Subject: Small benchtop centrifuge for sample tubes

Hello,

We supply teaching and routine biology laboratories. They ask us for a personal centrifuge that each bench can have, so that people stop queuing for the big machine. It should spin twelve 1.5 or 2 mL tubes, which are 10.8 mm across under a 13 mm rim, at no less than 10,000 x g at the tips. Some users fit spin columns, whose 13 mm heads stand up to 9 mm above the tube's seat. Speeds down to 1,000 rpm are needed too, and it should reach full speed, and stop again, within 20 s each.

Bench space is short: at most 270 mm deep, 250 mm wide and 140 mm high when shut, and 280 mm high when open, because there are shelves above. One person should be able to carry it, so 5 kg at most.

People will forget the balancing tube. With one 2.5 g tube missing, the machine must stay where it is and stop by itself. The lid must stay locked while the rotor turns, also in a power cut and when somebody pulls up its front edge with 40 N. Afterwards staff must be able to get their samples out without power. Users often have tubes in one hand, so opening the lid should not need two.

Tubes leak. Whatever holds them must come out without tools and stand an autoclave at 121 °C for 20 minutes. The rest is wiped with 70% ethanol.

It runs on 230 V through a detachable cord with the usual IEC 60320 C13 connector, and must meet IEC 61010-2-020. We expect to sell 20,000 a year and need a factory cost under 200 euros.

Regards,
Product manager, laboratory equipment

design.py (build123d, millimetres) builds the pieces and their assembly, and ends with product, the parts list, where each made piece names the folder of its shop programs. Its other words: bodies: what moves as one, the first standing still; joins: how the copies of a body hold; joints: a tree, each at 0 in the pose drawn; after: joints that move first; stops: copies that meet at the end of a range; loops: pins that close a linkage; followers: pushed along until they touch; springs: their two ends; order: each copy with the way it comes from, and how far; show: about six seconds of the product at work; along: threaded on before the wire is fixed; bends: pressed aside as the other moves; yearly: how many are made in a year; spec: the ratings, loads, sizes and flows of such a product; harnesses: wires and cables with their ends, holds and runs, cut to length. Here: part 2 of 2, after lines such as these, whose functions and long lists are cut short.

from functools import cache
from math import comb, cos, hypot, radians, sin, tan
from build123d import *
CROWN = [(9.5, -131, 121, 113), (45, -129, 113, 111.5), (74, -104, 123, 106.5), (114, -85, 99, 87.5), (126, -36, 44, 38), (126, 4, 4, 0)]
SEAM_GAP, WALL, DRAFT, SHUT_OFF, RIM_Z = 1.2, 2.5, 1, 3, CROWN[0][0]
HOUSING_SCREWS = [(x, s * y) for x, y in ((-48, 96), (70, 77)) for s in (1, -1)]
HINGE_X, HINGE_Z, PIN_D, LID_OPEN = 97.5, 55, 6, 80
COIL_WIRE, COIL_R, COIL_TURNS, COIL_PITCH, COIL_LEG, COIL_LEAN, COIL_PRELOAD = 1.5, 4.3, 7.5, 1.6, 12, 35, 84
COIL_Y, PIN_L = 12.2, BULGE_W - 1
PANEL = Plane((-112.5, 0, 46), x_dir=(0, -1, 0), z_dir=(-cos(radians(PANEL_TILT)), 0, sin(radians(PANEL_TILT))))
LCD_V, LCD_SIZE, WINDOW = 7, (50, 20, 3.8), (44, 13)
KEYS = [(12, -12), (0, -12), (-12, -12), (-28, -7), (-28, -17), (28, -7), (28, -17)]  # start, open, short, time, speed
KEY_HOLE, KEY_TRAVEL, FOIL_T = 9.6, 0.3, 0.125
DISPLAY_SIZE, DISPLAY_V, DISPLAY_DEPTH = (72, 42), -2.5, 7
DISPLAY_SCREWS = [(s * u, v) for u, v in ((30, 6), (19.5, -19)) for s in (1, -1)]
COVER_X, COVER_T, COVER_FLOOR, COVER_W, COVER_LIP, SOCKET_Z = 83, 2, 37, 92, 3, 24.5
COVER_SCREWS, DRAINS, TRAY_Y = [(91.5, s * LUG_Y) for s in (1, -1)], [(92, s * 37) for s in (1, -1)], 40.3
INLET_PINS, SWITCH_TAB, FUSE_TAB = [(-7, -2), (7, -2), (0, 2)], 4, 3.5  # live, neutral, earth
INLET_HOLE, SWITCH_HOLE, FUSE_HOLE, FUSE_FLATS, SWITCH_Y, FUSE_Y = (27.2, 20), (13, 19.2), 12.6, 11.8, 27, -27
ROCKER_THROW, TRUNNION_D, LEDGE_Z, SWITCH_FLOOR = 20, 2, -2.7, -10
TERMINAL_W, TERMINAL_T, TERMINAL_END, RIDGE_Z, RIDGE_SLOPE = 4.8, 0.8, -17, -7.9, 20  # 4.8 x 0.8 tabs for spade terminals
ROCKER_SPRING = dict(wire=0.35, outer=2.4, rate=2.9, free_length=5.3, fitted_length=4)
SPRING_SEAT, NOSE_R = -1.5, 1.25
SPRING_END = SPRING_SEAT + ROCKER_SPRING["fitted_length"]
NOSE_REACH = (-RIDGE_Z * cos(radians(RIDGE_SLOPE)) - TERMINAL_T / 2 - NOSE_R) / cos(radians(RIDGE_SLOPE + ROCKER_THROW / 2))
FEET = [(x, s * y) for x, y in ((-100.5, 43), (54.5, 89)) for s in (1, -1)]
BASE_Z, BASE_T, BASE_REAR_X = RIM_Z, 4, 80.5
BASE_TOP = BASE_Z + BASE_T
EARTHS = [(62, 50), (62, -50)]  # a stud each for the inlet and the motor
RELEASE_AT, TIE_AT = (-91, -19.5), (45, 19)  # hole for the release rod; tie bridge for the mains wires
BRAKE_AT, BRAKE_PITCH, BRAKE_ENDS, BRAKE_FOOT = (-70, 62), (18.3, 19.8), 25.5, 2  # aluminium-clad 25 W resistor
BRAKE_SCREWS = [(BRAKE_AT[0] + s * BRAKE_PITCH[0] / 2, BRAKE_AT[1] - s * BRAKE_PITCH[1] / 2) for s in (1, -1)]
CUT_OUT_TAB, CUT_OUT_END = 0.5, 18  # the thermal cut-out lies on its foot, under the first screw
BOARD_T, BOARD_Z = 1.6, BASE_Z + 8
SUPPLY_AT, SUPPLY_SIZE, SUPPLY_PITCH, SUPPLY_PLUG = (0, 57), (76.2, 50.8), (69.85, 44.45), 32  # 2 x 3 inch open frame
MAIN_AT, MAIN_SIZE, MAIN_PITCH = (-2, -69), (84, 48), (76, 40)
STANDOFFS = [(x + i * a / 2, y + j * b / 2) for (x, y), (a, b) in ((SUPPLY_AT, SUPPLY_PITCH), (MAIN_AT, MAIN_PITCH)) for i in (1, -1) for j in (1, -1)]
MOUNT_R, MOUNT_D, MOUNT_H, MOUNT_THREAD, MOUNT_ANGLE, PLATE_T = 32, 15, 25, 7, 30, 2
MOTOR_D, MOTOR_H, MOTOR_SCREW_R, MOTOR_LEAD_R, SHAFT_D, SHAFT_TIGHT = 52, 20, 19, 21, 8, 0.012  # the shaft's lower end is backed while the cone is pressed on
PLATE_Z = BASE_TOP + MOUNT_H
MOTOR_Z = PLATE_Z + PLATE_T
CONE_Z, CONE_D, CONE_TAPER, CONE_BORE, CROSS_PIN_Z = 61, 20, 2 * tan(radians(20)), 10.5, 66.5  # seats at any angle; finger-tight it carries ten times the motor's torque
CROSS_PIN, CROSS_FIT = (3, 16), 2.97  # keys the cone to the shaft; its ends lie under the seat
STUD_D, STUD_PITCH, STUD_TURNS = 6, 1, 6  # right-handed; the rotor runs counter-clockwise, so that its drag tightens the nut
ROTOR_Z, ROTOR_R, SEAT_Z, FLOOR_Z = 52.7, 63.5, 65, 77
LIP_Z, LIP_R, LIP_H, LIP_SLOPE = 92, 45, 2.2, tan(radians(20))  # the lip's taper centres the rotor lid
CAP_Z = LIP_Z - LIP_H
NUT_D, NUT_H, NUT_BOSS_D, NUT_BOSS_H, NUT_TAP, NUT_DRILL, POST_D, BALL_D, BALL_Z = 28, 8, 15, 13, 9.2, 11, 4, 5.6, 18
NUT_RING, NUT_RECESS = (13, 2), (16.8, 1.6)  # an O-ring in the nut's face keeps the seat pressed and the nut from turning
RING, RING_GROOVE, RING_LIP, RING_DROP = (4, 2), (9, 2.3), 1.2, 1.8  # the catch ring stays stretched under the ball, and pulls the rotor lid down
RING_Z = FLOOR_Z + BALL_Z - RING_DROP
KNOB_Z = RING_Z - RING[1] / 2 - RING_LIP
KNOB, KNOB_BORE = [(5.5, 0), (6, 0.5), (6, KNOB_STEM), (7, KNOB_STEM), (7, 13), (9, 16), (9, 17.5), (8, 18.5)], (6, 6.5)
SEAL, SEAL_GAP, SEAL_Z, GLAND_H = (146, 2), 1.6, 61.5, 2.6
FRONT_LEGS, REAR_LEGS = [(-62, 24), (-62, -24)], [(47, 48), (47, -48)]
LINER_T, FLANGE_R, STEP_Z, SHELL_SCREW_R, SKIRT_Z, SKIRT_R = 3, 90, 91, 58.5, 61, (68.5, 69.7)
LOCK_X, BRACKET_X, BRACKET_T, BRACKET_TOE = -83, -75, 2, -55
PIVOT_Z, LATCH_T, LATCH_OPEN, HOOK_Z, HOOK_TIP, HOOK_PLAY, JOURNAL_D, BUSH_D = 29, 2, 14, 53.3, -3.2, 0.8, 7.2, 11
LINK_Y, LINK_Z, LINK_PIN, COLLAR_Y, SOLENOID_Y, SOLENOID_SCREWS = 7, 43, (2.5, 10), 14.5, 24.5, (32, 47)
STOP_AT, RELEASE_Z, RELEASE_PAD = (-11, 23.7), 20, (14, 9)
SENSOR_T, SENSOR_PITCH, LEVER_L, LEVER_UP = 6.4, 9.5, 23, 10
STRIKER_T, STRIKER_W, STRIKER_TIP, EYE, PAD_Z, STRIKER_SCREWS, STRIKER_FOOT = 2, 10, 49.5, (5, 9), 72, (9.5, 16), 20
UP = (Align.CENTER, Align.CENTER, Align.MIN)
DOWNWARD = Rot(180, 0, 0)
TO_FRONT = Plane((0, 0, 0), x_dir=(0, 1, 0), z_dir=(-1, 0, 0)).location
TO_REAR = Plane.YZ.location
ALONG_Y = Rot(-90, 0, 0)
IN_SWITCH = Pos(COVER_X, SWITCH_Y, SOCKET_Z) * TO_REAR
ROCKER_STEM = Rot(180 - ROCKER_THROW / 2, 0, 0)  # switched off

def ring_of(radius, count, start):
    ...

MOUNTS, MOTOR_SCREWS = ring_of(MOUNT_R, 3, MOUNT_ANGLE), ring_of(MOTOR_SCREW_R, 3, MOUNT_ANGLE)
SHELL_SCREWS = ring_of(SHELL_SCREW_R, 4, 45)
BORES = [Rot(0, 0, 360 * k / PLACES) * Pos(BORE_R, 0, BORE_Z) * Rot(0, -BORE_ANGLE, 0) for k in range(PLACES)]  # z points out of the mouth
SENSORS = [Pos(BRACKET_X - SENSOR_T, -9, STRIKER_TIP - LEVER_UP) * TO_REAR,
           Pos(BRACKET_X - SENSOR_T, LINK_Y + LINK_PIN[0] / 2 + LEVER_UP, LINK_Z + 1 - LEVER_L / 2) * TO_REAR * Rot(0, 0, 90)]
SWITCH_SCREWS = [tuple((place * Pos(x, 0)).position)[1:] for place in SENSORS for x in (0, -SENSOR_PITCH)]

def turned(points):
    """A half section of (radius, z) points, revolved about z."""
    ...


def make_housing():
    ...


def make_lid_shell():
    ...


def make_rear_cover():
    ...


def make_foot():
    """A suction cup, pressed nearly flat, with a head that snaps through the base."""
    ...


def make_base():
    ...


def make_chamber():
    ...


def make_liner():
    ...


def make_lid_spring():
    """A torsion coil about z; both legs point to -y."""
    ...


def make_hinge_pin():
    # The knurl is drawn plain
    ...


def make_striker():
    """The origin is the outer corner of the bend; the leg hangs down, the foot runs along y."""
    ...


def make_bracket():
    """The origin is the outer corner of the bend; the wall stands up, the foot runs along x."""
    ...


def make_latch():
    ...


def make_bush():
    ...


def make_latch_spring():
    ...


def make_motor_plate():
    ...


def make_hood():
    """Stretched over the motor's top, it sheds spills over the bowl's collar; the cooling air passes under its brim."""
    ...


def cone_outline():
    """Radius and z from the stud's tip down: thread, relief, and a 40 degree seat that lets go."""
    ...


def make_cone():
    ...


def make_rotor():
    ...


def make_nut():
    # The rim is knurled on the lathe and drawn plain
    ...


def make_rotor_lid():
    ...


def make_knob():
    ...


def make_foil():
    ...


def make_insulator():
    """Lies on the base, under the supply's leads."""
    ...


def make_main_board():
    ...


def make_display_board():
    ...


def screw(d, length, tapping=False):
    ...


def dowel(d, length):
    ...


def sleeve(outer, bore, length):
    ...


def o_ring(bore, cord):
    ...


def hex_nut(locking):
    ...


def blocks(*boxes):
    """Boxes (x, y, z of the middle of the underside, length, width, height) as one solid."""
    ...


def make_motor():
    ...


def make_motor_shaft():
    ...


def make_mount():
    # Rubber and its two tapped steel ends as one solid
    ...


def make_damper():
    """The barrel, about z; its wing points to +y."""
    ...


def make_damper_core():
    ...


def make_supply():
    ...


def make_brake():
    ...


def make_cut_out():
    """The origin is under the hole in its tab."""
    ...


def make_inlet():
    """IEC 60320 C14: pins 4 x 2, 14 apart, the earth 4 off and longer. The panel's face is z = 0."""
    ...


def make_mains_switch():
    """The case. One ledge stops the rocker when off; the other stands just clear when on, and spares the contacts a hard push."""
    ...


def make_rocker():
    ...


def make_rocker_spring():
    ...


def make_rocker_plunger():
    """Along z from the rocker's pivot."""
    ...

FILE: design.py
def make_contact_blade():
    """The live tab, bent over into a ridge."""
    heel, tip = [(y, RIDGE_Z - abs(y) * tan(radians(RIDGE_SLOPE))) for y in (-SWITCH_TAB, 1.1)]
    with BuildPart() as blade:
        with BuildSketch(Plane.YZ):
            with BuildLine():
                FilletPolyline((-SWITCH_TAB, TERMINAL_END), heel, (0, RIDGE_Z), tip, radius=TERMINAL_T)
            trace(line_width=TERMINAL_T)
        extrude(amount=TERMINAL_W / 2, both=True)
    return blade.part


def make_fixed_contact():
    """The switched tab, with a domed rivet that the plunger lands on."""
    y, z = NOSE_REACH * sin(radians(ROCKER_THROW / 2)), -NOSE_REACH * cos(radians(ROCKER_THROW / 2))
    face = SWITCH_TAB - TERMINAL_T / 2
    with BuildPart() as contact:
        add(blocks((0, SWITCH_TAB, TERMINAL_END, TERMINAL_W, TERMINAL_T, z + 1.5 - TERMINAL_END)))
        with Locations((0, face, z)):
            Sphere(face - y - NOSE_R, 0, rotation=(90, 0, 0), align=UP)
    return contact.part


def make_fuse_holder():
    body = turned([(0, 3.5), (5, 3.5), (5, 2.5), (7.5, 2.5), (7.5, 0), (6.2, 0), (6.2, -COVER_T), (6.8, -COVER_T), (6, -6), (5.5, -24), (0, -24)])
    return body - blocks(*[(s * (FUSE_FLATS / 2 + 0.9), 0, -25, 2, 15, 25) for s in (1, -1)]) + blocks(*[(0, y, -30, 4.8, 0.8, 6.5) for y in (FUSE_TAB, -FUSE_TAB)])


def make_solenoid():
    """Open frame, 16 x 14 x 29, along z from its front face."""
    with BuildPart() as solenoid:
        Box(2 * (BRACKET_X - LOCK_X), 14, 29, align=UP)
        Cylinder(3.05, 18, align=UP, mode=Mode.SUBTRACT)
        with Locations(*[(BRACKET_X - LOCK_X, 0, y - SOLENOID_Y) for y in SOLENOID_SCREWS]):
            Cylinder(1.5, 7.2, rotation=(0, 90, 0), mode=Mode.SUBTRACT)
    return solenoid.part


STROKE = (LINK_Y + (LINK_Z - PIVOT_Z) * sin(radians(LATCH_OPEN))) / cos(radians(LATCH_OPEN)) - LINK_Y


def make_plunger():
    """Along z from its link pin."""
    collar, end = COLLAR_Y - LINK_Y, SOLENOID_Y + 18 - STROKE - LINK_Y
    with BuildPart() as plunger:
        add(turned([(0, -2.5), (2.6, -2.5), (2.6, collar - 1), (4.5, collar - 1), (4.5, collar), (3, collar), (3, end), (0, end)]))
        Box(LATCH_T + 0.6, 8, 12, mode=Mode.SUBTRACT)
        Cylinder(1.235, 8, rotation=(0, 90, 0), mode=Mode.SUBTRACT)
    return plunger.part


def make_sensor():
    """Subminiature switch, 20 x 9 x 6.4; the origin is the hole under the lever's middle, and the lever points along x."""
    middle = -SENSOR_PITCH / 2
    with BuildPart() as sensor:
        add(blocks((middle, 1.75, 0, 20, 9, SENSOR_T), (-LEVER_L / 2 - 1.5, LEVER_UP - 2, 0, 3, 4, SENSOR_T), *[(middle + x, -4, 2.2, 0.5, 3.5, 2) for x in (-8, 0)]))
        with Locations((0, 0), (-SENSOR_PITCH, 0)):
            Hole(1.15)
    return sensor.part


def make_sensor_lever():
    return blocks((0, LEVER_UP - 0.2, 1.2, LEVER_L, 0.4, 4))


def make_key():
    return blocks((0, 0, 0, 6, 6, 3.5)) - Pos(0, 0, 1.5 - KEY_TRAVEL) * Cylinder(1.78, 5, align=UP)


def make_tube():
    """Tube 1.5: 10.8 under a rim of 13 x 1.2, shut with its cap."""
    body = turned([(0, -38), (1.8, -37.5), (5.3, -20), (5.4, 0), (6.5, 0), (6.5, 1.2), (6.2, 1.2), (6.2, 2.6), (0, 2.6)])
    return body - turned([(0, -37), (1.1, -36.8), (4.4, -20), (4.5, 1.2), (0, 1.2)])


BEHIND_PANEL = PANEL.location * Pos(0, 0, -DISPLAY_DEPTH)
TUBES = BORES[3::6]  # one balanced pair of the twelve
COILS = [Pos(HINGE_X, y - COIL_PITCH * COIL_TURNS / 2, HINGE_Z) * ALONG_Y * Rot(0, 0, COIL_LEAN - 90) for y in (COIL_Y, -COIL_Y)]

if __name__ == "__main__":
    m2x10, m3x5, m3x6, m3x8, m4x8, m4x12 = screw(2, 10), screw(3, 5), screw(3, 6), screw(3, 8), screw(4, 8), screw(4, 12)
    housing_screw, shell_screw, display_screw = screw(3.5, 13, True), screw(2.9, 13, True), screw(2.2, 6.5, True)
    foot, spring, key, tube, lock_nut, standoff = make_foot(), make_lid_spring(), make_key(), make_tube(), hex_nut(True), sleeve(4.2, 3, 8)
    stem, stud = Pos(0, 0, 1.5) * Cylinder(1.75, DISPLAY_DEPTH - 1.5, align=UP), Cylinder(2, 12, align=UP)
    mount, sensor, lever = make_mount(), make_sensor(), make_sensor_lever()
    assembly = Compound(children=[
        Pos(0, 0, BASE_Z) * make_base(),  # Base-1
        *[Pos(x, y) * foot for x, y in FEET],  # Foot
        *[Pos(x, y, BASE_Z) * standoff for x, y in STANDOFFS],  # Standoff
        *[Pos(x, y, BASE_Z) * stud for x, y in EARTHS],  # Earth stud
        *[Pos(x, y, BASE_TOP + 0.8) * lock_nut for x, y in EARTHS],  # Earth nut
        Pos(*BRAKE_AT, BASE_TOP) * make_brake(),  # Brake resistor-1
        Pos(*BRAKE_SCREWS[0], BASE_TOP + BRAKE_FOOT) * make_cut_out(),  # Thermal cut-out-1
        *[Pos(x, y, BASE_TOP + BRAKE_FOOT + tab) * m3x6 for (x, y), tab in zip(BRAKE_SCREWS, (CUT_OUT_TAB, 0))],  # Resistor screw, thread lock
        Pos(*SUPPLY_AT, BASE_TOP) * make_insulator(),  # Insulator-1
        *[Pos(x, y, BASE_TOP) * mount for x, y in MOUNTS],  # Rubber mount
        Pos(0, 0, PLATE_Z) * make_motor_plate(),  # Motor plate-1
        *[Pos(x, y, BASE_Z) * DOWNWARD * m4x8 for x, y in MOUNTS],  # Mount screw, thread lock
        *[Pos(x, y, MOTOR_Z) * m4x8 for x, y in MOUNTS],  # Plate screw, thread lock
        Pos(0, 0, MOTOR_Z) * make_motor(),  # Motor-1
        Pos(0, 0, MOTOR_Z) * make_motor_shaft(),  # Motor shaft-1
        *[Pos(x, y, PLATE_Z) * DOWNWARD * m3x6 for x, y in MOTOR_SCREWS],  # Motor screw, thread lock
        Pos(0, 0, CONE_Z) * make_cone(),  # Drive cone-1
        Pos(-CROSS_PIN[1] / 2, 0, CROSS_PIN_Z) * Rot(0, 90, 0) * dowel(*CROSS_PIN),  # Cross pin-1
        Pos(*SUPPLY_AT, BOARD_Z) * make_supply(),  # Power supply-1
        Pos(*MAIN_AT, BOARD_Z) * make_main_board(),  # Main board-1
        *[Pos(x, y, BOARD_Z + BOARD_T) * m3x6 for x, y in STANDOFFS],  # Board screw, thread lock
        Pos(BRACKET_X, 0, BASE_TOP) * make_bracket(),  # Lock bracket-1
        Pos(BRACKET_X + BRACKET_T, *STOP_AT) * TO_REAR * m4x12,  # Stop screw, thread lock-1
        Pos(BRACKET_X, *STOP_AT) * TO_FRONT * hex_nut(False),  # Stop nut-1
        Pos(BRACKET_X, 0, PIVOT_Z) * TO_FRONT * make_bush(),  # Latch bush-1
        Pos(LOCK_X - LATCH_T / 2, 0, PIVOT_Z) * TO_REAR * make_latch(),  # Latch-1
        Pos(LOCK_X - LATCH_T / 2 - 0.2, 0, PIVOT_Z) * TO_FRONT * sleeve(9, 4.3, 0.8),  # Pivot washer-1
        Pos(LOCK_X - LATCH_T / 2 - 1, 0, PIVOT_Z) * TO_FRONT * screw(4, 16),  # Pivot screw, thread lock-1
        Pos(BRACKET_X + BRACKET_T, 0, PIVOT_Z) * TO_REAR * hex_nut(False),  # Pivot nut-1
        Pos(LOCK_X, SOLENOID_Y, LINK_Z) * ALONG_Y * make_solenoid(),  # Solenoid-1
        Pos(LOCK_X, LINK_Y, LINK_Z) * ALONG_Y * make_plunger(),  # Plunger-1
        Pos(LOCK_X - 3, LINK_Y, LINK_Z) * TO_REAR * dowel(*LINK_PIN),  # Link pin-1
        Pos(LOCK_X, COLLAR_Y, LINK_Z) * ALONG_Y * make_latch_spring(),  # Latch spring-1
        *[Pos(BRACKET_X + BRACKET_T, y, LINK_Z) * TO_REAR * m3x5 for y in SOLENOID_SCREWS],  # Solenoid screw, thread lock
        SENSORS[0] * sensor,  # Lid switch-1
        SENSORS[0] * lever,  # Lid switch lever-1
        SENSORS[1] * sensor,  # Latch switch-1
        SENSORS[1] * lever,  # Latch switch lever-1
        *[Pos(BRACKET_X - SENSOR_T, y, z) * TO_FRONT * m2x10 for y, z in SWITCH_SCREWS],  # Switch screw, thread lock
        Pos() * make_rear_cover(),  # Rear cover-1
        Pos(COVER_X, 0, SOCKET_Z) * TO_REAR * make_inlet(),  # Mains inlet-1
        IN_SWITCH * make_mains_switch(),  # Mains switch-1
        IN_SWITCH * make_rocker(),  # Rocker-1
        IN_SWITCH * ROCKER_STEM * Pos(0, 0, SPRING_SEAT) * make_rocker_spring(),  # Rocker spring-1
        IN_SWITCH * ROCKER_STEM * make_rocker_plunger(),  # Rocker plunger-1
        IN_SWITCH * make_contact_blade(),  # Contact blade-1
        IN_SWITCH * make_fixed_contact(),  # Fixed contact-1
        Pos(COVER_X, FUSE_Y, SOCKET_Z) * TO_REAR * make_fuse_holder(),  # Fuse holder-1
        Pos() * make_chamber(),  # Chamber-1
        Pos(0, 0, SEAL_Z + SEAL[1] / 2) * o_ring(*SEAL),  # Rim seal-1
        Pos(0, 0, MOTOR_Z + MOTOR_H) * make_hood(),  # Motor hood-1
        *[Pos(x, y, BASE_Z) * DOWNWARD * m4x12 for x, y in FRONT_LEGS + REAR_LEGS],  # Chamber screw, thread lock
        *[Pos(x, y, COVER_FLOOR) * DOWNWARD * m3x8 for x, y in COVER_SCREWS],  # Cover screw
        Pos() * make_housing(),  # Housing-1
        *[Pos(x, y, BASE_Z) * DOWNWARD * housing_screw for x, y in HOUSING_SCREWS],  # Housing screw
        BEHIND_PANEL * Pos(0, DISPLAY_V) * Rot(0, 180, 0) * make_display_board(),  # Display board-1
        BEHIND_PANEL * Pos(0, LCD_V) * Box(*LCD_SIZE, align=UP),  # LCD-1
        *[BEHIND_PANEL * Pos(u, v) * key for u, v in KEYS],  # Key switch
        *[BEHIND_PANEL * Pos(u, v) * stem for u, v in KEYS],  # Key stem
        *[BEHIND_PANEL * Pos(u, v, -BOARD_T) * DOWNWARD * display_screw for u, v in DISPLAY_SCREWS],  # Display screw
        PANEL.location * make_foil(),  # Key foil-1
        Pos() * make_rotor(),  # Rotor-1
        Pos(0, 0, FLOOR_Z) * make_nut(),  # Rotor nut-1
        Pos(0, 0, FLOOR_Z + NUT_RECESS[1] / 2) * o_ring(*NUT_RING),  # Friction ring-1
        *[place * tube for place in TUBES],  # Tube
        Pos(0, 0, CAP_Z) * make_rotor_lid(),  # Rotor lid-1
        Pos(0, 0, RING_Z) * o_ring(*RING),  # Catch ring-1
        Pos(0, 0, KNOB_Z) * make_knob(),  # Knob-1
        Pos() * make_liner(),  # Lid liner-1
        Pos(LOCK_X, -STRIKER_T / 2, PAD_Z + STRIKER_T) * make_striker(),  # Striker-1
        *[Pos(LOCK_X, y, PAD_Z + STRIKER_T) * m3x6 for y in STRIKER_SCREWS],  # Striker screw, thread lock
        Pos() * make_lid_shell(),  # Lid shell-1
        *[Pos(x, y, STEP_Z) * DOWNWARD * shell_screw for x, y in SHELL_SCREWS],  # Shell screw
        *[place * spring for place in COILS],  # Lid spring
        Pos(HINGE_X, 0, HINGE_Z) * ALONG_Y * make_damper(),  # Lid damper-1
        Pos(HINGE_X, 0, HINGE_Z) * ALONG_Y * make_damper_core(),  # Damper core-1
        Pos(HINGE_X, -PIN_L / 2, HINGE_Z) * ALONG_Y * make_hinge_pin(),  # Hinge pin-1
    ])


def copies(name, count):
    return [f"{name}-{k + 1}" for k in range(count)]


def made(name, material, finish, **more):
    return {name: {"folder": name.lower().replace(" ", "_"), "material": material, "finish": finish, **more}}


def bought(name, kind, finish, material, grams, **more):
    return {name: {"bought": kind, "finish": finish, "material": material, "grams": grams, **more}}


def put(what, way=(0, 0, 1), travel=30, **more):
    return {"put": what if isinstance(what, list) else [what], "from": list(way), "travel": travel, **more}


def joint(name, kind, on, at, axis, span=None, **more):
    return {"name": name, "type": kind, "on": on, "moves": name, "at": list(at), "axis": list(axis), **({"range": span} if span else {}), **more}


def thread(male, d, pitch, start, end):
    return {"male": male, "d": d, "pitch": pitch, "from": list(start), "to": list(end)}


def end(on, by, at, out, **more):
    return {"on": on, "by": by, "at": list(at), "out": list(out), **more}


def tab(on, depth, y, up):
    return end(on, "spade 4.8", (COVER_X - depth, y, SOCKET_Z + up), FRONT)


def plug(ref, board="Main board-1"):
    return {"board": board, "ref": ref}


def taped(on, at):
    return {"by": "tape", "on": on, "at": list(at), "along": [0, -1, 0]}


def motor_leads(angle):
    return end("Motor-1", "lead", (*ring_of(MOTOR_LEAD_R, 1, angle)[0], MOTOR_Z), BELOW)


def switch_tags(on, place):
    return end(on, "solder", (place * Pos(-SENSOR_PITCH / 2 - 4, -5.5, SENSOR_T / 2)).position, -Plane(place).y_dir, row=list(Plane(place).x_dir), pitch=8)


def lever_root(place):
    return (place * Pos(-LEVER_L / 2, LEVER_UP - 0.2, SENSOR_T / 2)).position


def cut_out_lead(x, y, out):
    return end("Thermal cut-out-1", "lead", (BRAKE_SCREWS[0][0] + x, BRAKE_SCREWS[0][1] + y, BASE_TOP + BRAKE_FOOT + 2.5), out)


def supply_plug(by, side):
    return end("Power supply-1", by, (SUPPLY_AT[0] + SUPPLY_PLUG * side, SUPPLY_AT[1], BOARD_Z + BOARD_T + 9), Z, row=[0, 1, 0])


def brake_end(side):
    return end("Brake resistor-1", "solder", (BRAKE_AT[0] + side * (BRAKE_ENDS - 1.5), BRAKE_AT[1] - 1, BASE_TOP + 7.5), (0, -1, 0))


def pin_to_pin(a, b, size, amps, nets, colours):
    return [[net, f"{a}.{k + 1}", f"{b}.{k + 1}", f"{size} {colour}", amps] for k, (net, colour) in enumerate(zip(nets.split(), colours.split()))]


def act(name, moves, start, stop, grip, at, by, curve, hold="Housing-1", source="worked"):
    return {"act": name, "joint": moves, "from": start, "to": stop, "grip": grip, "at": list(at), "hold": hold, "by": by, "curve": curve, "source": source}


def along_stem(length):
    return list((IN_SWITCH * ROCKER_STEM * Pos(0, 0, length)).position)


def leg_tip(place, leg):
    return list((place * Pos(COIL_R * (1 - 2 * leg), -COIL_LEG, leg * COIL_PITCH * COIL_TURNS)).position)


WHITE, STEEL, BELOW, FRONT, REAR = "#e6e5e0 plastic", "galvanised steel DX51D", (0, 0, -1), (-1, 0, 0), (1, 0, 0)
Z, INWARD, NUT_TURN = (0, 0, 1), tuple(-PANEL.z_dir), 360 * STUD_TURNS
OPEN = {"latch": LATCH_OPEN, "lid": LID_OPEN}
MOTOR = "flat brushless motor 48 V 60 W 15000 rpm, 0.13 N m peak, with Hall sensors, thermistor, earth lead and cross-drilled shaft"
SOLENOID, SENSOR, KEY = "pull solenoid 48 V 36 W, 5% duty, 5 N at 4 mm", "subminiature microswitch 1 A with long lever", "tactile switch 6 x 6, 7 high, 2.5 N"
MAINS_SWITCH = "snap-in rocker switch 250 V 6 A, 3 N, with plunger spring {rate} N/mm, free length {free_length}".format(**ROCKER_SPRING)
DAMPER = "rotary oil damper, barrel 12 x 10 with wing and D bore, 0.15 N m at 20 rpm"
KEY_NAMES = ["start key", "open key", "short key", "time up key", "time down key", "speed up key", "speed down key"]
LID_GRIP, CAP_OFF, TUBE_OUT, ROTOR_OUT = (-20, 0, 124), 120, 42, 45
LID_COPIES = ["Lid liner-1", "Lid shell-1", "Striker-1", "Hinge pin-1", "Damper core-1", *copies("Striker screw, thread lock", 2), *copies("Shell screw", 4)]

product = {
    "name": "Benchtop microcentrifuge, 12 x 1.5/2 mL",
    "yearly": 20000,
    "pieces": {
        **made("Housing", "PC-ABS V0", WHITE), **made("Lid shell", "PC-ABS V0", WHITE), **made("Rear cover", "PC-ABS V0", WHITE),
        **made("Foot", "TPU", "#6b4410 clear plastic"), **made("Key foil", "PET", "clear", flexible=True), **made("Insulator", "PC V0", "clear", flexible=True),
        **made("Base", STEEL, "zinc steel"), **made("Motor plate", STEEL, "zinc steel"), **made("Lock bracket", STEEL, "zinc steel"),
        **made("Striker", "stainless steel 304", "stainless steel"), **made("Latch", "stainless steel 304", "stainless steel"),
        **made("Latch bush", "sintered bronze", "bronze"), **made("Latch spring", "spring steel", "steel"),
        **made("Lid spring", "spring steel", "steel", flexible=True), **made("Hinge pin", "stainless steel 304", "stainless steel"), **made("Motor hood", "rubber EPDM", "black rubber"),
        **made("Chamber", "aluminium A380", "light grey paint"), **made("Lid liner", "aluminium A380", "black paint"),
        **made("Drive cone", "stainless steel 303", "stainless steel", threads=[thread(True, STUD_D, STUD_PITCH, (0, 0, cone_outline()[0][1]), (0, 0, cone_outline()[2][1]))]),
        **made("Rotor nut", "stainless steel 303", "stainless steel", threads=[thread(False, STUD_D, STUD_PITCH, (0, 0, NUT_RECESS[1]), (0, 0, NUT_TAP))]),
        **made("Rotor", "aluminium 7075-T6", "black anodised aluminium"),
        **made("Rotor lid", "stainless steel 304", "stainless steel"), **made("Knob", "stainless steel 304", "stainless steel"),
        **made("Main board", "FR4", "green"), **made("Display board", "FR4", "green"),
        # Shaft, plunger, switch levers, damper core, key stems and the rocker with its snap action come with their units, and are listed apart because they move
        **bought("Motor", MOTOR, "aluminium", "steel", 210, threads=[thread(False, 3, 0.5, (x, y, 0), (x, y, 6)) for x, y in MOTOR_SCREWS]),
        **bought("Motor shaft", MOTOR, "steel", "steel", 11),
        **bought("Rubber mount", "rubber bobbin mount 15 x 25, M4 inside at both ends, 40 Shore A", "black rubber", "rubber NR", 9,
                 threads=[thread(False, 4, 0.7, (0, 0, 0), (0, 0, MOUNT_THREAD)), thread(False, 4, 0.7, (0, 0, MOUNT_H), (0, 0, MOUNT_H - MOUNT_THREAD))]),
        **bought("Lid damper", DAMPER, "black plastic", "acetal (POM)", 1), **bought("Damper core", DAMPER, "white plastic", "acetal (POM)", 0.5),
        **bought("Thermal cut-out", "thermal cut-out 100 C, 60 V dc 5 A, with screw tab and leads", "white plastic", "PBT", 2),
        **bought("Power supply", "open-frame power supply 230 V to 48 V 130 W, set to 46 V, 2 x 3 x 1.1 inch, class II", "dark green plastic", "FR4", 150),
        **bought("Brake resistor", "aluminium-clad resistor 15 ohm 25 W", "aluminium", "aluminium", 14),
        **bought("Solenoid", SOLENOID, "zinc steel", "steel", 30,
                 threads=[thread(False, 3, 0.5, (BRACKET_X - LOCK_X, 0, y - SOLENOID_Y), (BRACKET_X - LOCK_X - 3.6, 0, y - SOLENOID_Y)) for y in SOLENOID_SCREWS]),
        **bought("Plunger", SOLENOID, "steel", "steel", 7),
        **bought("Lid switch", SENSOR, "black plastic", "PBT", 2), **bought("Lid switch lever", SENSOR, "stainless steel", "stainless steel", 0.2),
        **bought("Latch switch", f"{SENSOR}, normally closed", "black plastic", "PBT", 2), **bought("Latch switch lever", f"{SENSOR}, normally closed", "stainless steel", "stainless steel", 0.2),
        **bought("Mains inlet", "snap-in mains inlet IEC 60320 C14 250 V 10 A", "black plastic", "PA6", 9),
        **bought("Mains switch", MAINS_SWITCH, "black plastic", "PA6", 3), **bought("Rocker", MAINS_SWITCH, "black plastic", "PA6", 1),
        **bought("Rocker spring", MAINS_SWITCH, "steel", "spring steel", 0.04), **bought("Rocker plunger", MAINS_SWITCH, "silver", "brass C260", 0.2),
        **bought("Contact blade", MAINS_SWITCH, "silver", "brass C260", 0.4), **bought("Fixed contact", MAINS_SWITCH, "silver", "brass C260", 0.4),
        **bought("Fuse holder", "snap-in fuse holder 250 V with fuse 5 x 20 T 1.6 A", "black plastic", "PA6", 7),
        **bought("LCD", "LCD module 2 x 16 with backlight, I2C, 3.3 V 0.1 W", "#9fb39a plastic", "glass", 9),
        **bought("Key switch", KEY, "black plastic", "PA6", 0.2), **bought("Key stem", KEY, "blue plastic", "PA6", 0.1),
        **bought("Tube", "microcentrifuge tube 1.5 mL, filled", "clear", "PP", 2.5, prop=True),
        "Cross pin": {"bought": "ISO2338 3x16", "material": "stainless steel 303", "finish": "stainless steel"},
        "Rim seal": {"bought": "ORING 146x2", "material": "silicone", "finish": "red rubber"},
        **{name: {"bought": size, "material": "rubber EPDM", "finish": "black rubber"} for name, size in {"Catch ring": "ORING 4x2", "Friction ring": "ORING 13x2"}.items()},
        **{name: {"bought": size} for name, size in {
            "Standoff": "STANDOFF M3x8", "Earth stud": "STUD M4x12", "Earth nut": "ISO10511 M4", "Mount screw, thread lock": "ISO7045 M4x8", "Plate screw, thread lock": "ISO7045 M4x8",
            "Pivot washer": "ISO7089 M4", "Pivot nut": "ISO4032 M4", "Stop nut": "ISO4032 M4", "Link pin": "ISO2338 2.5x10",
            "Stop screw, thread lock": "ISO7045 M4x12", "Resistor screw, thread lock": "ISO7045 M3x6",
            "Motor screw, thread lock": "ISO7045 M3x6", "Striker screw, thread lock": "ISO7045 M3x6", "Board screw, thread lock": "ISO7045 M3x6", "Cover screw": "ISO7045 M3x8",
            "Solenoid screw, thread lock": "ISO7045 M3x5", "Switch screw, thread lock": "ISO7045 M2x10", "Pivot screw, thread lock": "ISO7045 M4x16", "Chamber screw, thread lock": "ISO7045 M4x12",
            "Housing screw": "TAPPING 3.5x13", "Shell screw": "TAPPING 2.9x13", "Display screw": "TAPPING 2.2x6.5"}.items()},
    },
    "bodies": {
        "frame": ["Base-1"], "lid": LID_COPIES, "latch": ["Latch-1"], "plunger": ["Plunger-1", "Link pin-1"],
        "switch lever": ["Lid switch lever-1"], "latch switch lever": ["Latch switch lever-1"],
        "spindle": ["Motor shaft-1", "Drive cone-1", "Cross pin-1"], "rotor": ["Rotor-1"], "nut": ["Rotor nut-1", "Friction ring-1"],
        "rotor lid": ["Rotor lid-1", "Knob-1", "Catch ring-1"], "rocker": ["Rocker-1"], "rocker plunger": ["Rocker plunger-1"],
        **{copy.lower(): [copy] for copy in copies("Tube", len(TUBES))}, **{name: [copy] for name, copy in zip(KEY_NAMES, copies("Key stem", len(KEYS)))},
    },
    "joins": [
        *[[copy, "Base-1", "snap"] for copy in copies("Foot", 4)],
        *[[copy, "Base-1", "press"] for copy in [*copies("Standoff", 8), *copies("Earth stud", 2)]],  # self-clinching; their toothed heads, sunk flush, are not drawn
        *[[copy, "Rear cover-1", "snap"] for copy in ("Mains inlet-1", "Mains switch-1", "Fuse holder-1")],
        *[[copy, "Display board-1", "solder"] for copy in [*copies("Key switch", len(KEYS)), "LCD-1"]],
        ["Insulator-1", "Base-1", "glue"], ["Link pin-1", "Plunger-1", "press"], ["Hinge pin-1", "Lid liner-1", "press"],
        ["Motor hood-1", "Motor-1", "press"], ["Friction ring-1", "Rotor nut-1", "press"],
        ["Cross pin-1", "Drive cone-1", "press"], ["Drive cone-1", "Motor shaft-1", "press"], ["Knob-1", "Rotor lid-1", "weld"], ["Key foil-1", "Housing-1", "glue"],
    ],
    "joints": [
        joint("latch", "hinge", "frame", (LOCK_X, 0, PIVOT_Z), FRONT, [0, LATCH_OPEN]),
        joint("plunger", "slide", "frame", (LOCK_X, LINK_Y, LINK_Z), (0, 1, 0), [0, STROKE]),
        joint("lid", "hinge", "frame", (HINGE_X, 0, HINGE_Z), (0, 1, 0), [0, LID_OPEN], after={"latch": LATCH_OPEN}, holds_by=["Latch-1", "Striker-1"]),  # open, its springs hold it on the stops
        joint("switch lever", "hinge", "frame", lever_root(SENSORS[0]), REAR, [0, 10]),
        joint("latch switch lever", "hinge", "frame", lever_root(SENSORS[1]), FRONT, [0, 10]),
        joint("spindle", "hinge", "frame", (0, 0, MOTOR_Z), Z),
        joint("rotor", "slide", "spindle", (0, 0, SEAT_Z), Z, [0, ROTOR_OUT], comes_out=True, after={**OPEN, "rotor lid": CAP_OFF, "nut": NUT_TURN}, holds_by=["Rotor nut-1", "Rotor-1"]),
        joint("nut", "screw", "spindle", (0, 0, FLOOR_Z), Z, [0, NUT_TURN], pitch=STUD_PITCH, comes_out=True, after={**OPEN, "rotor lid": CAP_OFF}, holds_by=["Friction ring-1", "Rotor-1"]),
        joint("rotor lid", "slide", "rotor", (0, 0, LIP_Z), Z, [0, CAP_OFF], comes_out=True, lifts_off=True, after=OPEN),  # the catch ring holds it, besides its weight
        *[joint(f"tube-{k + 1}", "slide", "rotor", place.position, Plane(place).z_dir, [0, TUBE_OUT], comes_out=True, after={**OPEN, "rotor lid": CAP_OFF}) for k, place in enumerate(TUBES)],
        joint("rocker", "hinge", "frame", (COVER_X, SWITCH_Y, SOCKET_Z), (0, 1, 0), [0, ROCKER_THROW], holds_by=["Rocker plunger-1", "Contact blade-1"]),
        joint("rocker plunger", "slide", "rocker", along_stem(SPRING_END), -Plane(IN_SWITCH * ROCKER_STEM).z_dir, [0, 1]),
        *[joint(name, "slide", "frame", PANEL.from_local_coords((u, v, 0)), INWARD, [0, KEY_TRAVEL]) for name, (u, v) in zip(KEY_NAMES, KEYS)],
    ],
    "loops": [{"between": ["latch", "plunger"], "type": "slot", "at": [LOCK_X, LINK_Y, LINK_Z], "axis": list(REAR), "along": list(Z)}],
    "followers": [{"joint": "switch lever", "between": ["Lid switch lever-1", "Striker-1"], "toward": 1},
                  {"joint": "latch switch lever", "between": ["Latch switch lever-1", "Link pin-1"], "toward": -1},
                  {"joint": "rocker plunger", "between": ["Rocker plunger-1", "Contact blade-1"], "toward": -1}],
    "stops": [{"joint": "lid", "at": 0, "between": ["Lid liner-1", "Housing-1"]}, {"joint": "lid", "at": LID_OPEN, "between": ["Lid liner-1", "Chamber-1"]},
              {"joint": "rotor", "at": 0, "between": ["Rotor-1", "Drive cone-1"]}, {"joint": "nut", "at": 0, "between": ["Rotor nut-1", "Rotor-1"]},
              {"joint": "rotor lid", "at": 0, "between": ["Rotor lid-1", "Rotor-1"]},
              *[{"joint": copy.lower(), "at": 0, "between": [copy, "Rotor-1"]} for copy in copies("Tube", len(TUBES))],
              {"joint": "rocker", "at": 0, "between": ["Rocker-1", "Mains switch-1"]}, {"joint": "rocker", "at": ROCKER_THROW, "between": ["Rocker plunger-1", "Fixed contact-1"]},
              {"joint": "latch", "at": 0, "between": ["Latch-1", "Stop screw, thread lock-1"]}, {"joint": "plunger", "at": STROKE, "between": ["Plunger-1", "Solenoid-1"]}],
    "springs": [{"copy": "Latch spring-1", "from": ["frame", [LOCK_X, SOLENOID_Y, LINK_Z]], "to": ["plunger", [LOCK_X, COLLAR_Y, LINK_Z]]},
                {"copy": "Rocker spring-1", "from": ["rocker", along_stem(SPRING_SEAT)], "to": ["rocker plunger", along_stem(SPRING_END)]},
                *[{"copy": f"Lid spring-{k + 1}", "from": ["frame", leg_tip(place, 1)], "to": ["lid", leg_tip(place, 0)]} for k, place in enumerate(COILS)]],
    "bends": [["Catch ring-1", "Rotor nut-1"]],
    "harnesses": [
        {"name": "Mains", "after": "@rear",
         "ends": {**{name: tab("Mains inlet-1", 21, *pin) for name, pin in zip(("live", "neutral", "earth"), INLET_PINS)},
                  "fuse in": tab("Fuse holder-1", 27, FUSE_Y, FUSE_TAB), "fuse out": tab("Fuse holder-1", 27, FUSE_Y, -FUSE_TAB),
                  "switch in": tab("Contact blade-1", 14, SWITCH_Y, -SWITCH_TAB), "switch out": tab("Fixed contact-1", 14, SWITCH_Y, SWITCH_TAB),
                  "supply": supply_plug("JST VH 3", 1), "stud": end("Earth stud-1", "ring M4", (*EARTHS[0], BASE_TOP), (0, -1, 0))},
         "holds": {"tie": {"tie": "Base-1", "at": [*TIE_AT, BASE_TOP + 2.5], "along": [0, 1, 0]}},
         "runs": [["live", 34, [38, -14, 27], "fuse in"], ["fuse out", 55, [38, -20, 18], [43, 0, 16], "tie"], ["neutral", 20, [44, 10, 20], "tie"], ["earth", 30, [42, 4, 23], "tie"],
                  ["tie", 21, [48, 27, 19], "switch in"], ["tie", 60, [42, 33, 24], [37, 42, 39], "supply"], ["tie", 29, [50, 29, 15.5], "stud"], ["switch out", 50, [42, 36, 36], "supply"]],
         "wires": [["L", "live.1", "fuse in.1", "0.5 mm2 brown", 0.6], ["L fused", "fuse out.1", "switch in.1", "0.5 mm2 brown", 0.6], ["L switched", "switch out.1", "supply.1", "0.5 mm2 brown", 0.6],
                   ["N", "neutral.1", "supply.3", "0.5 mm2 blue", 0.6], ["PE", "earth.1", "stud.1", "0.75 mm2 green-yellow"]]},

        {"name": "Supply", "after": "Board screw, thread lock-1",
         "ends": {"supply": supply_plug("JST VH 4", -1), "board": plug("J1"), "brake": brake_end(1), "brake return": brake_end(-1),
                  "cut-out": cut_out_lead(-CUT_OUT_END, 0, FRONT), "cut-out return": cut_out_lead(3 - CUT_OUT_END, -3, (0, -1, 0))},
         "holds": {"fork": {"at": [-46, 28, 19], "along": [0, -1, 0]}, "floor": taped("Base-1", (-45, 0, BASE_TOP + 2))},
         "runs": [["supply", 50, [-42, 45, 40], "fork", 30, "floor", 80, [-40, -32, 26], [-26, -46, 40], "board"], ["brake", 34, "fork"],
                  ["brake return", 22, [-91, 53, 19], "cut-out"], ["cut-out return", 42, [-72, 43, 17], [-56, 40, 17], "fork"]],
         "wires": [["+46V", "supply.1", "board.1", "AWG22 red", 2.7], ["GND", "supply.4", "board.2", "AWG22 black", 2.7],
                   ["+46V", "brake.1", "board.4", "AWG22 orange", 2], ["BRAKE", "brake return.1", "cut-out.1", "AWG22 violet", 2], ["BRAKE", "cut-out return.1", "board.5", "AWG22 violet", 2]]},
        {"name": "Motor earth", "after": "@rear", "ends": {"motor": motor_leads(-15), "stud": end("Earth stud-2", "ring M4", (*EARTHS[1], BASE_TOP), (-0.6, 0.8, 0))},
         "runs": [["motor", 78, [23, -10, 24], [31, -30, 17], [46, -37, 16], "stud"]], "wires": [["PE", "motor.1", "stud.1", "0.75 mm2 green-yellow"]]},
        {"name": "Phases", "after": "Board screw, thread lock-1", "ends": {"motor": motor_leads(-140), "board": plug("J2")}, "runs": [["motor", 72, [-17, -21, 28], [-17, -36, 33], [-8, -48, 40], "board"]],
         "wires": pin_to_pin("motor", "board", "AWG22", 3, "U V W", "yellow green blue")},
        {"name": "Sensors", "after": "Board screw, thread lock-1", "ends": {"motor": motor_leads(-45), "board": plug("J3")}, "runs": [{"via": ["motor", 88, [19, -25, 27], [28, -44, 33], [35, -66, 38], "board"], "cover": "sleeve"}],
         "wires": pin_to_pin("motor", "board", "AWG26", 0.02, "+3V3 GND HALL1 HALL2 HALL3 NTC", "red black yellow green blue white")},
        {"name": "Lock", "after": "@lock",
         "ends": {"board": plug("J4"), "coil": end("Solenoid-1", "lead", (LOCK_X, 45, LINK_Z - 7), BELOW),
                  "switch": switch_tags("Lid switch-1", SENSORS[0]), "latch": switch_tags("Latch switch-1", SENSORS[1])},
         "holds": {"fork": {"at": [-52, -50, 24], "along": [0, -1, 0]}, "corner": {"at": [-66, 36, 27], "along": [1, 0, 0]},
                   "floor": taped("Base-1", (-51, 0, BASE_TOP + 1.6)), "bracket": taped("Lock bracket-1", (BRACKET_X - 1.4, -28, 24))},
         "runs": [["coil", 26, [-79, 41, 28], "corner", 50, [-54, 28, 25], "floor", 55, "fork", 33, [-44, -59, 38], "board"],
                  ["latch", 22, [-76, 34, 25], "corner"], ["switch", 16, "bracket", 38, [-66, -40, 24], "fork"]],
         "wires": [["+46V", "board.1", "coil.1", "AWG26 red", 0.75], ["COIL", "board.2", "coil.2", "AWG26 black", 0.75],
                   ["LOCKED", "board.3", "switch.1", "AWG26 white", 0.01], ["HOME", "board.4", "switch.2", "AWG26 grey", 0.01],
                   ["HOME", "board.5", "latch.1", "AWG26 grey", 0.01], ["+3V3", "board.6", "latch.2", "AWG26 orange", 0.01]]},
        {"name": "Display", "after": "@lock", "ends": {"board": plug("J5"), "display": plug("J1", "Display board-1")},
         "runs": [{"via": ["board", 120, [-55, -74, 32], [-85, -58, 22], [-92, -34, 30], "display"], "cover": "twisted"}],
         "wires": pin_to_pin("board", "display", "AWG26", 0.05, "+3V3 GND SDA SCL", "red black green yellow")},
    ],
    "order": [
        put("Base-1"), put([*copies("Standoff", 8), *copies("Earth stud", 2)], BELOW), put(copies("Foot", 4), BELOW), put(copies("Rubber mount", 3)), put(copies("Mount screw, thread lock", 3), BELOW),
        put(["Insulator-1", "Brake resistor-1"]), put("Thermal cut-out-1"), put(copies("Resistor screw, thread lock", 2)),
        {"group": "drive", "steps": [put(["Motor-1", "Motor shaft-1"]), put("Drive cone-1"), put("Cross pin-1", REAR), put("Motor plate-1", BELOW), put(copies("Motor screw, thread lock", 3), BELOW)]},
        put("@drive"), put(copies("Plate screw, thread lock", 3)), put(["Power supply-1", "Main board-1"]), put(copies("Board screw, thread lock", 8)),
        {"group": "lock", "steps": [
            put("Lock bracket-1"), put("Stop screw, thread lock-1", REAR), put("Stop nut-1", FRONT),
            put(["Lid switch-1", "Lid switch lever-1"], FRONT), put(["Latch switch-1", "Latch switch lever-1"], FRONT), put(copies("Switch screw, thread lock", 4), FRONT), put("Latch bush-1", FRONT),
            {"group": "actuator", "steps": [put("Plunger-1"), put("Latch-1", (0, -1, 0)), put("Link pin-1", FRONT), put("Latch spring-1", (0, 1, 0), 40), put("Solenoid-1", (0, 1, 0))]},
            put("@actuator", FRONT), put(copies("Solenoid screw, thread lock", 2), REAR), put("Pivot washer-1", FRONT), put("Pivot screw, thread lock-1", FRONT), put("Pivot nut-1", REAR)]},
        put("@lock", travel=45),
        {"group": "rear", "steps": [put("Rear cover-1"), put(["Mains inlet-1", "Fuse holder-1"], REAR, 45),
                                    put(["Mains switch-1", "Rocker-1", "Rocker spring-1", "Rocker plunger-1", "Contact blade-1", "Fixed contact-1"], REAR, 45)]},
        put("@rear", REAR, 45), put(copies("Earth nut", 2)), put("Chamber-1", travel=80), put(copies("Chamber screw, thread lock", 4), BELOW), put(copies("Cover screw", 2), BELOW),
        put(["Rim seal-1", "Motor hood-1"]),
        {"group": "display", "steps": [put("Display board-1"), put("LCD-1", PANEL.z_dir), put([*copies("Key switch", len(KEYS)), *copies("Key stem", len(KEYS))], PANEL.z_dir)]},
        {"group": "case", "steps": [put("Housing-1"), put("@display", INWARD, 15), put(copies("Display screw", 4), INWARD, 15), put("Key foil-1", PANEL.z_dir)]},
        put("@case", travel=90), put(copies("Housing screw", 4), BELOW), put("Rotor-1", travel=50),
        {"group": "nut", "steps": [put("Rotor nut-1"), put("Friction ring-1", BELOW)]}, put("@nut"),
        *[put(f"Tube-{k + 1}", Plane(place).z_dir, 42) for k, place in enumerate(TUBES)],
        {"group": "cap", "steps": [{"group": "welded", "steps": [put("Rotor lid-1"), put("Knob-1")]}, put("@welded"), put("Catch ring-1", BELOW)]}, put("@cap"),
        {"group": "cover", "steps": [put("Lid liner-1"), put("Striker-1"), put(copies("Striker screw, thread lock", 2)), put("Lid shell-1", travel=90), put(copies("Shell screw", 4), BELOW)]},
        put(["Lid damper-1", "Damper core-1"]), put(copies("Lid spring", 2)), put("@cover", travel=90), put("Hinge pin-1", (0, -1, 0), 120),
    ],
    "spec": {
        "size": [239, 226, 125], "grams": 3700, "volts": 230, "watts": 70, "rpm": 13400, "rcf": 12100,
        "mates": [["Rotor-1", "tube 1.5 hole"], ["Rotor-1", "tube 2 hole"]], "wetted": [*copies("Tube", len(TUBES)), "Rotor-1", "Rotor lid-1", "Chamber-1", "Motor hood-1", "Rim seal-1"],
        "meets": ["water", "ethanol"], "range_c": [2, 40],
        "loads": [{"joint": "nut", "newton_metres": 2}, {"joint": "spindle", "newton_metres": 0.13}, {"joint": "lid", "newtons": 50}, {"on": "Lid shell-1", "newtons": 50, "way": list(BELOW), "at": list(LID_GRIP)}],
        "work": [{"drive": "plunger", "by": "motor", "out": "latch", "travel": LATCH_OPEN, "newtons": 15, "rated": 5}],
        "acts": [
            {"act": "lift", "mate": "bench", "grip": "Housing-1", "at": [-5, WALL / 2 - CROWN[0][3], RIM_Z], "by": ["suction"], "curve": [[0, 0], [2, 60], [5, 35], [50, 35]], "source": "weight worked, suction guessed"},
            act("switch on", "rocker", 0, ROCKER_THROW, "Rocker-1", (COVER_X + 4.6, SWITCH_Y, SOCKET_Z - 5), ["Rocker spring-1", ["Rocker plunger-1", "Contact blade-1"]],
                [[0, 3.2], [2.5, 3.1], [10, 0.6], [12, 0], [17.5, -1.4], [19.5, -1.4], [ROCKER_THROW, 0]]),
            act("key press", "open key", 0, KEY_TRAVEL, "Key stem-2", PANEL.from_local_coords((*KEYS[1], 0)), ["bought switch's dome", "foil"], [[0, 0], [0.15, 3], [0.25, 1.8], [KEY_TRAVEL, 4]], source="usual value"),
            act("lid swings open", "lid", 0, LID_OPEN, "Lid shell-1", LID_GRIP, [*copies("Lid spring", 2), "oil in the damper"], [[0, -1.7], [30, -0.9], [LID_OPEN, -0.8]]),
            act("lower the rotor", "rotor", ROTOR_OUT, 0, "Rotor-1", (0, -LIP_R, CAP_Z - 0.7), [["Rotor-1", "Drive cone-1"]], [[ROTOR_OUT, -4.6], [1, -4.6], [0, 0]]),
            act("rotor fix", "nut", NUT_TURN, 0, "Rotor nut-1", (-NUT_D / 2, 0, FLOOR_Z + NUT_H / 2), [["Rotor nut-1", "Rotor-1"], ["Friction ring-1", "Rotor-1"], ["Rotor nut-1", "Drive cone-1"]],
                [[NUT_TURN, 5], [145, 10], [10, 450], [0, 2000]], "Rotor-1"),
            act("tube from hole", "tube-1", 0, TUBE_OUT, "Tube-1", (TUBES[0] * Pos(0, 6.2, 2)).position, [["Tube-1", "Rotor-1"]], [[0, 0.05], [TUBE_OUT, 0.03]], "Rotor-1"),
            act("click the rotor lid on", "rotor lid", CAP_OFF, 0, "Knob-1", (0, 0, KNOB_Z + KNOB[-1][1]), [["Catch ring-1", "Rotor nut-1"]], [[CAP_OFF, -0.6], [3.8, -0.6], [2.4, 20], [0.3, -2], [0, 0]], "Rotor-1"),
            act("lid latch", "lid", LID_OPEN, 0, "Lid shell-1", LID_GRIP, [*copies("Lid spring", 2), "Latch spring-1", "bought switch's lever", "oil in the damper"],
                [[LID_OPEN, 1.6], [30, 1.7], [3, 2.3], [0.8, 5], [0.25, 2.3], [0, 10]]),
        ],
    },
    "show": [
        {"move": {"rocker": ROCKER_THROW}, "seconds": 0.2}, {"light": True, "seconds": 0.2}, {"move": {"latch": LATCH_OPEN}, "seconds": 0.2}, {"move": {"lid": LID_OPEN}, "seconds": 0.9},
        {"move": {"rotor lid": CAP_OFF}, "seconds": 0.6}, {"move": {"tube-2": TUBE_OUT}, "seconds": 0.4}, {"move": {"tube-2": 0}, "seconds": 0.4},
        {"move": {"spindle": 180}, "seconds": 0.8}, {"move": {"rotor lid": 0}, "seconds": 0.6}, {"move": {"lid": 0}, "seconds": 0.9},
        {"move": {"latch": 0, "start key": KEY_TRAVEL}, "seconds": 0.2}, {"move": {"start key": 0}, "seconds": 0.1}, {"move": {"spindle": 1800}, "seconds": 1, "steady": True},
    ],
}
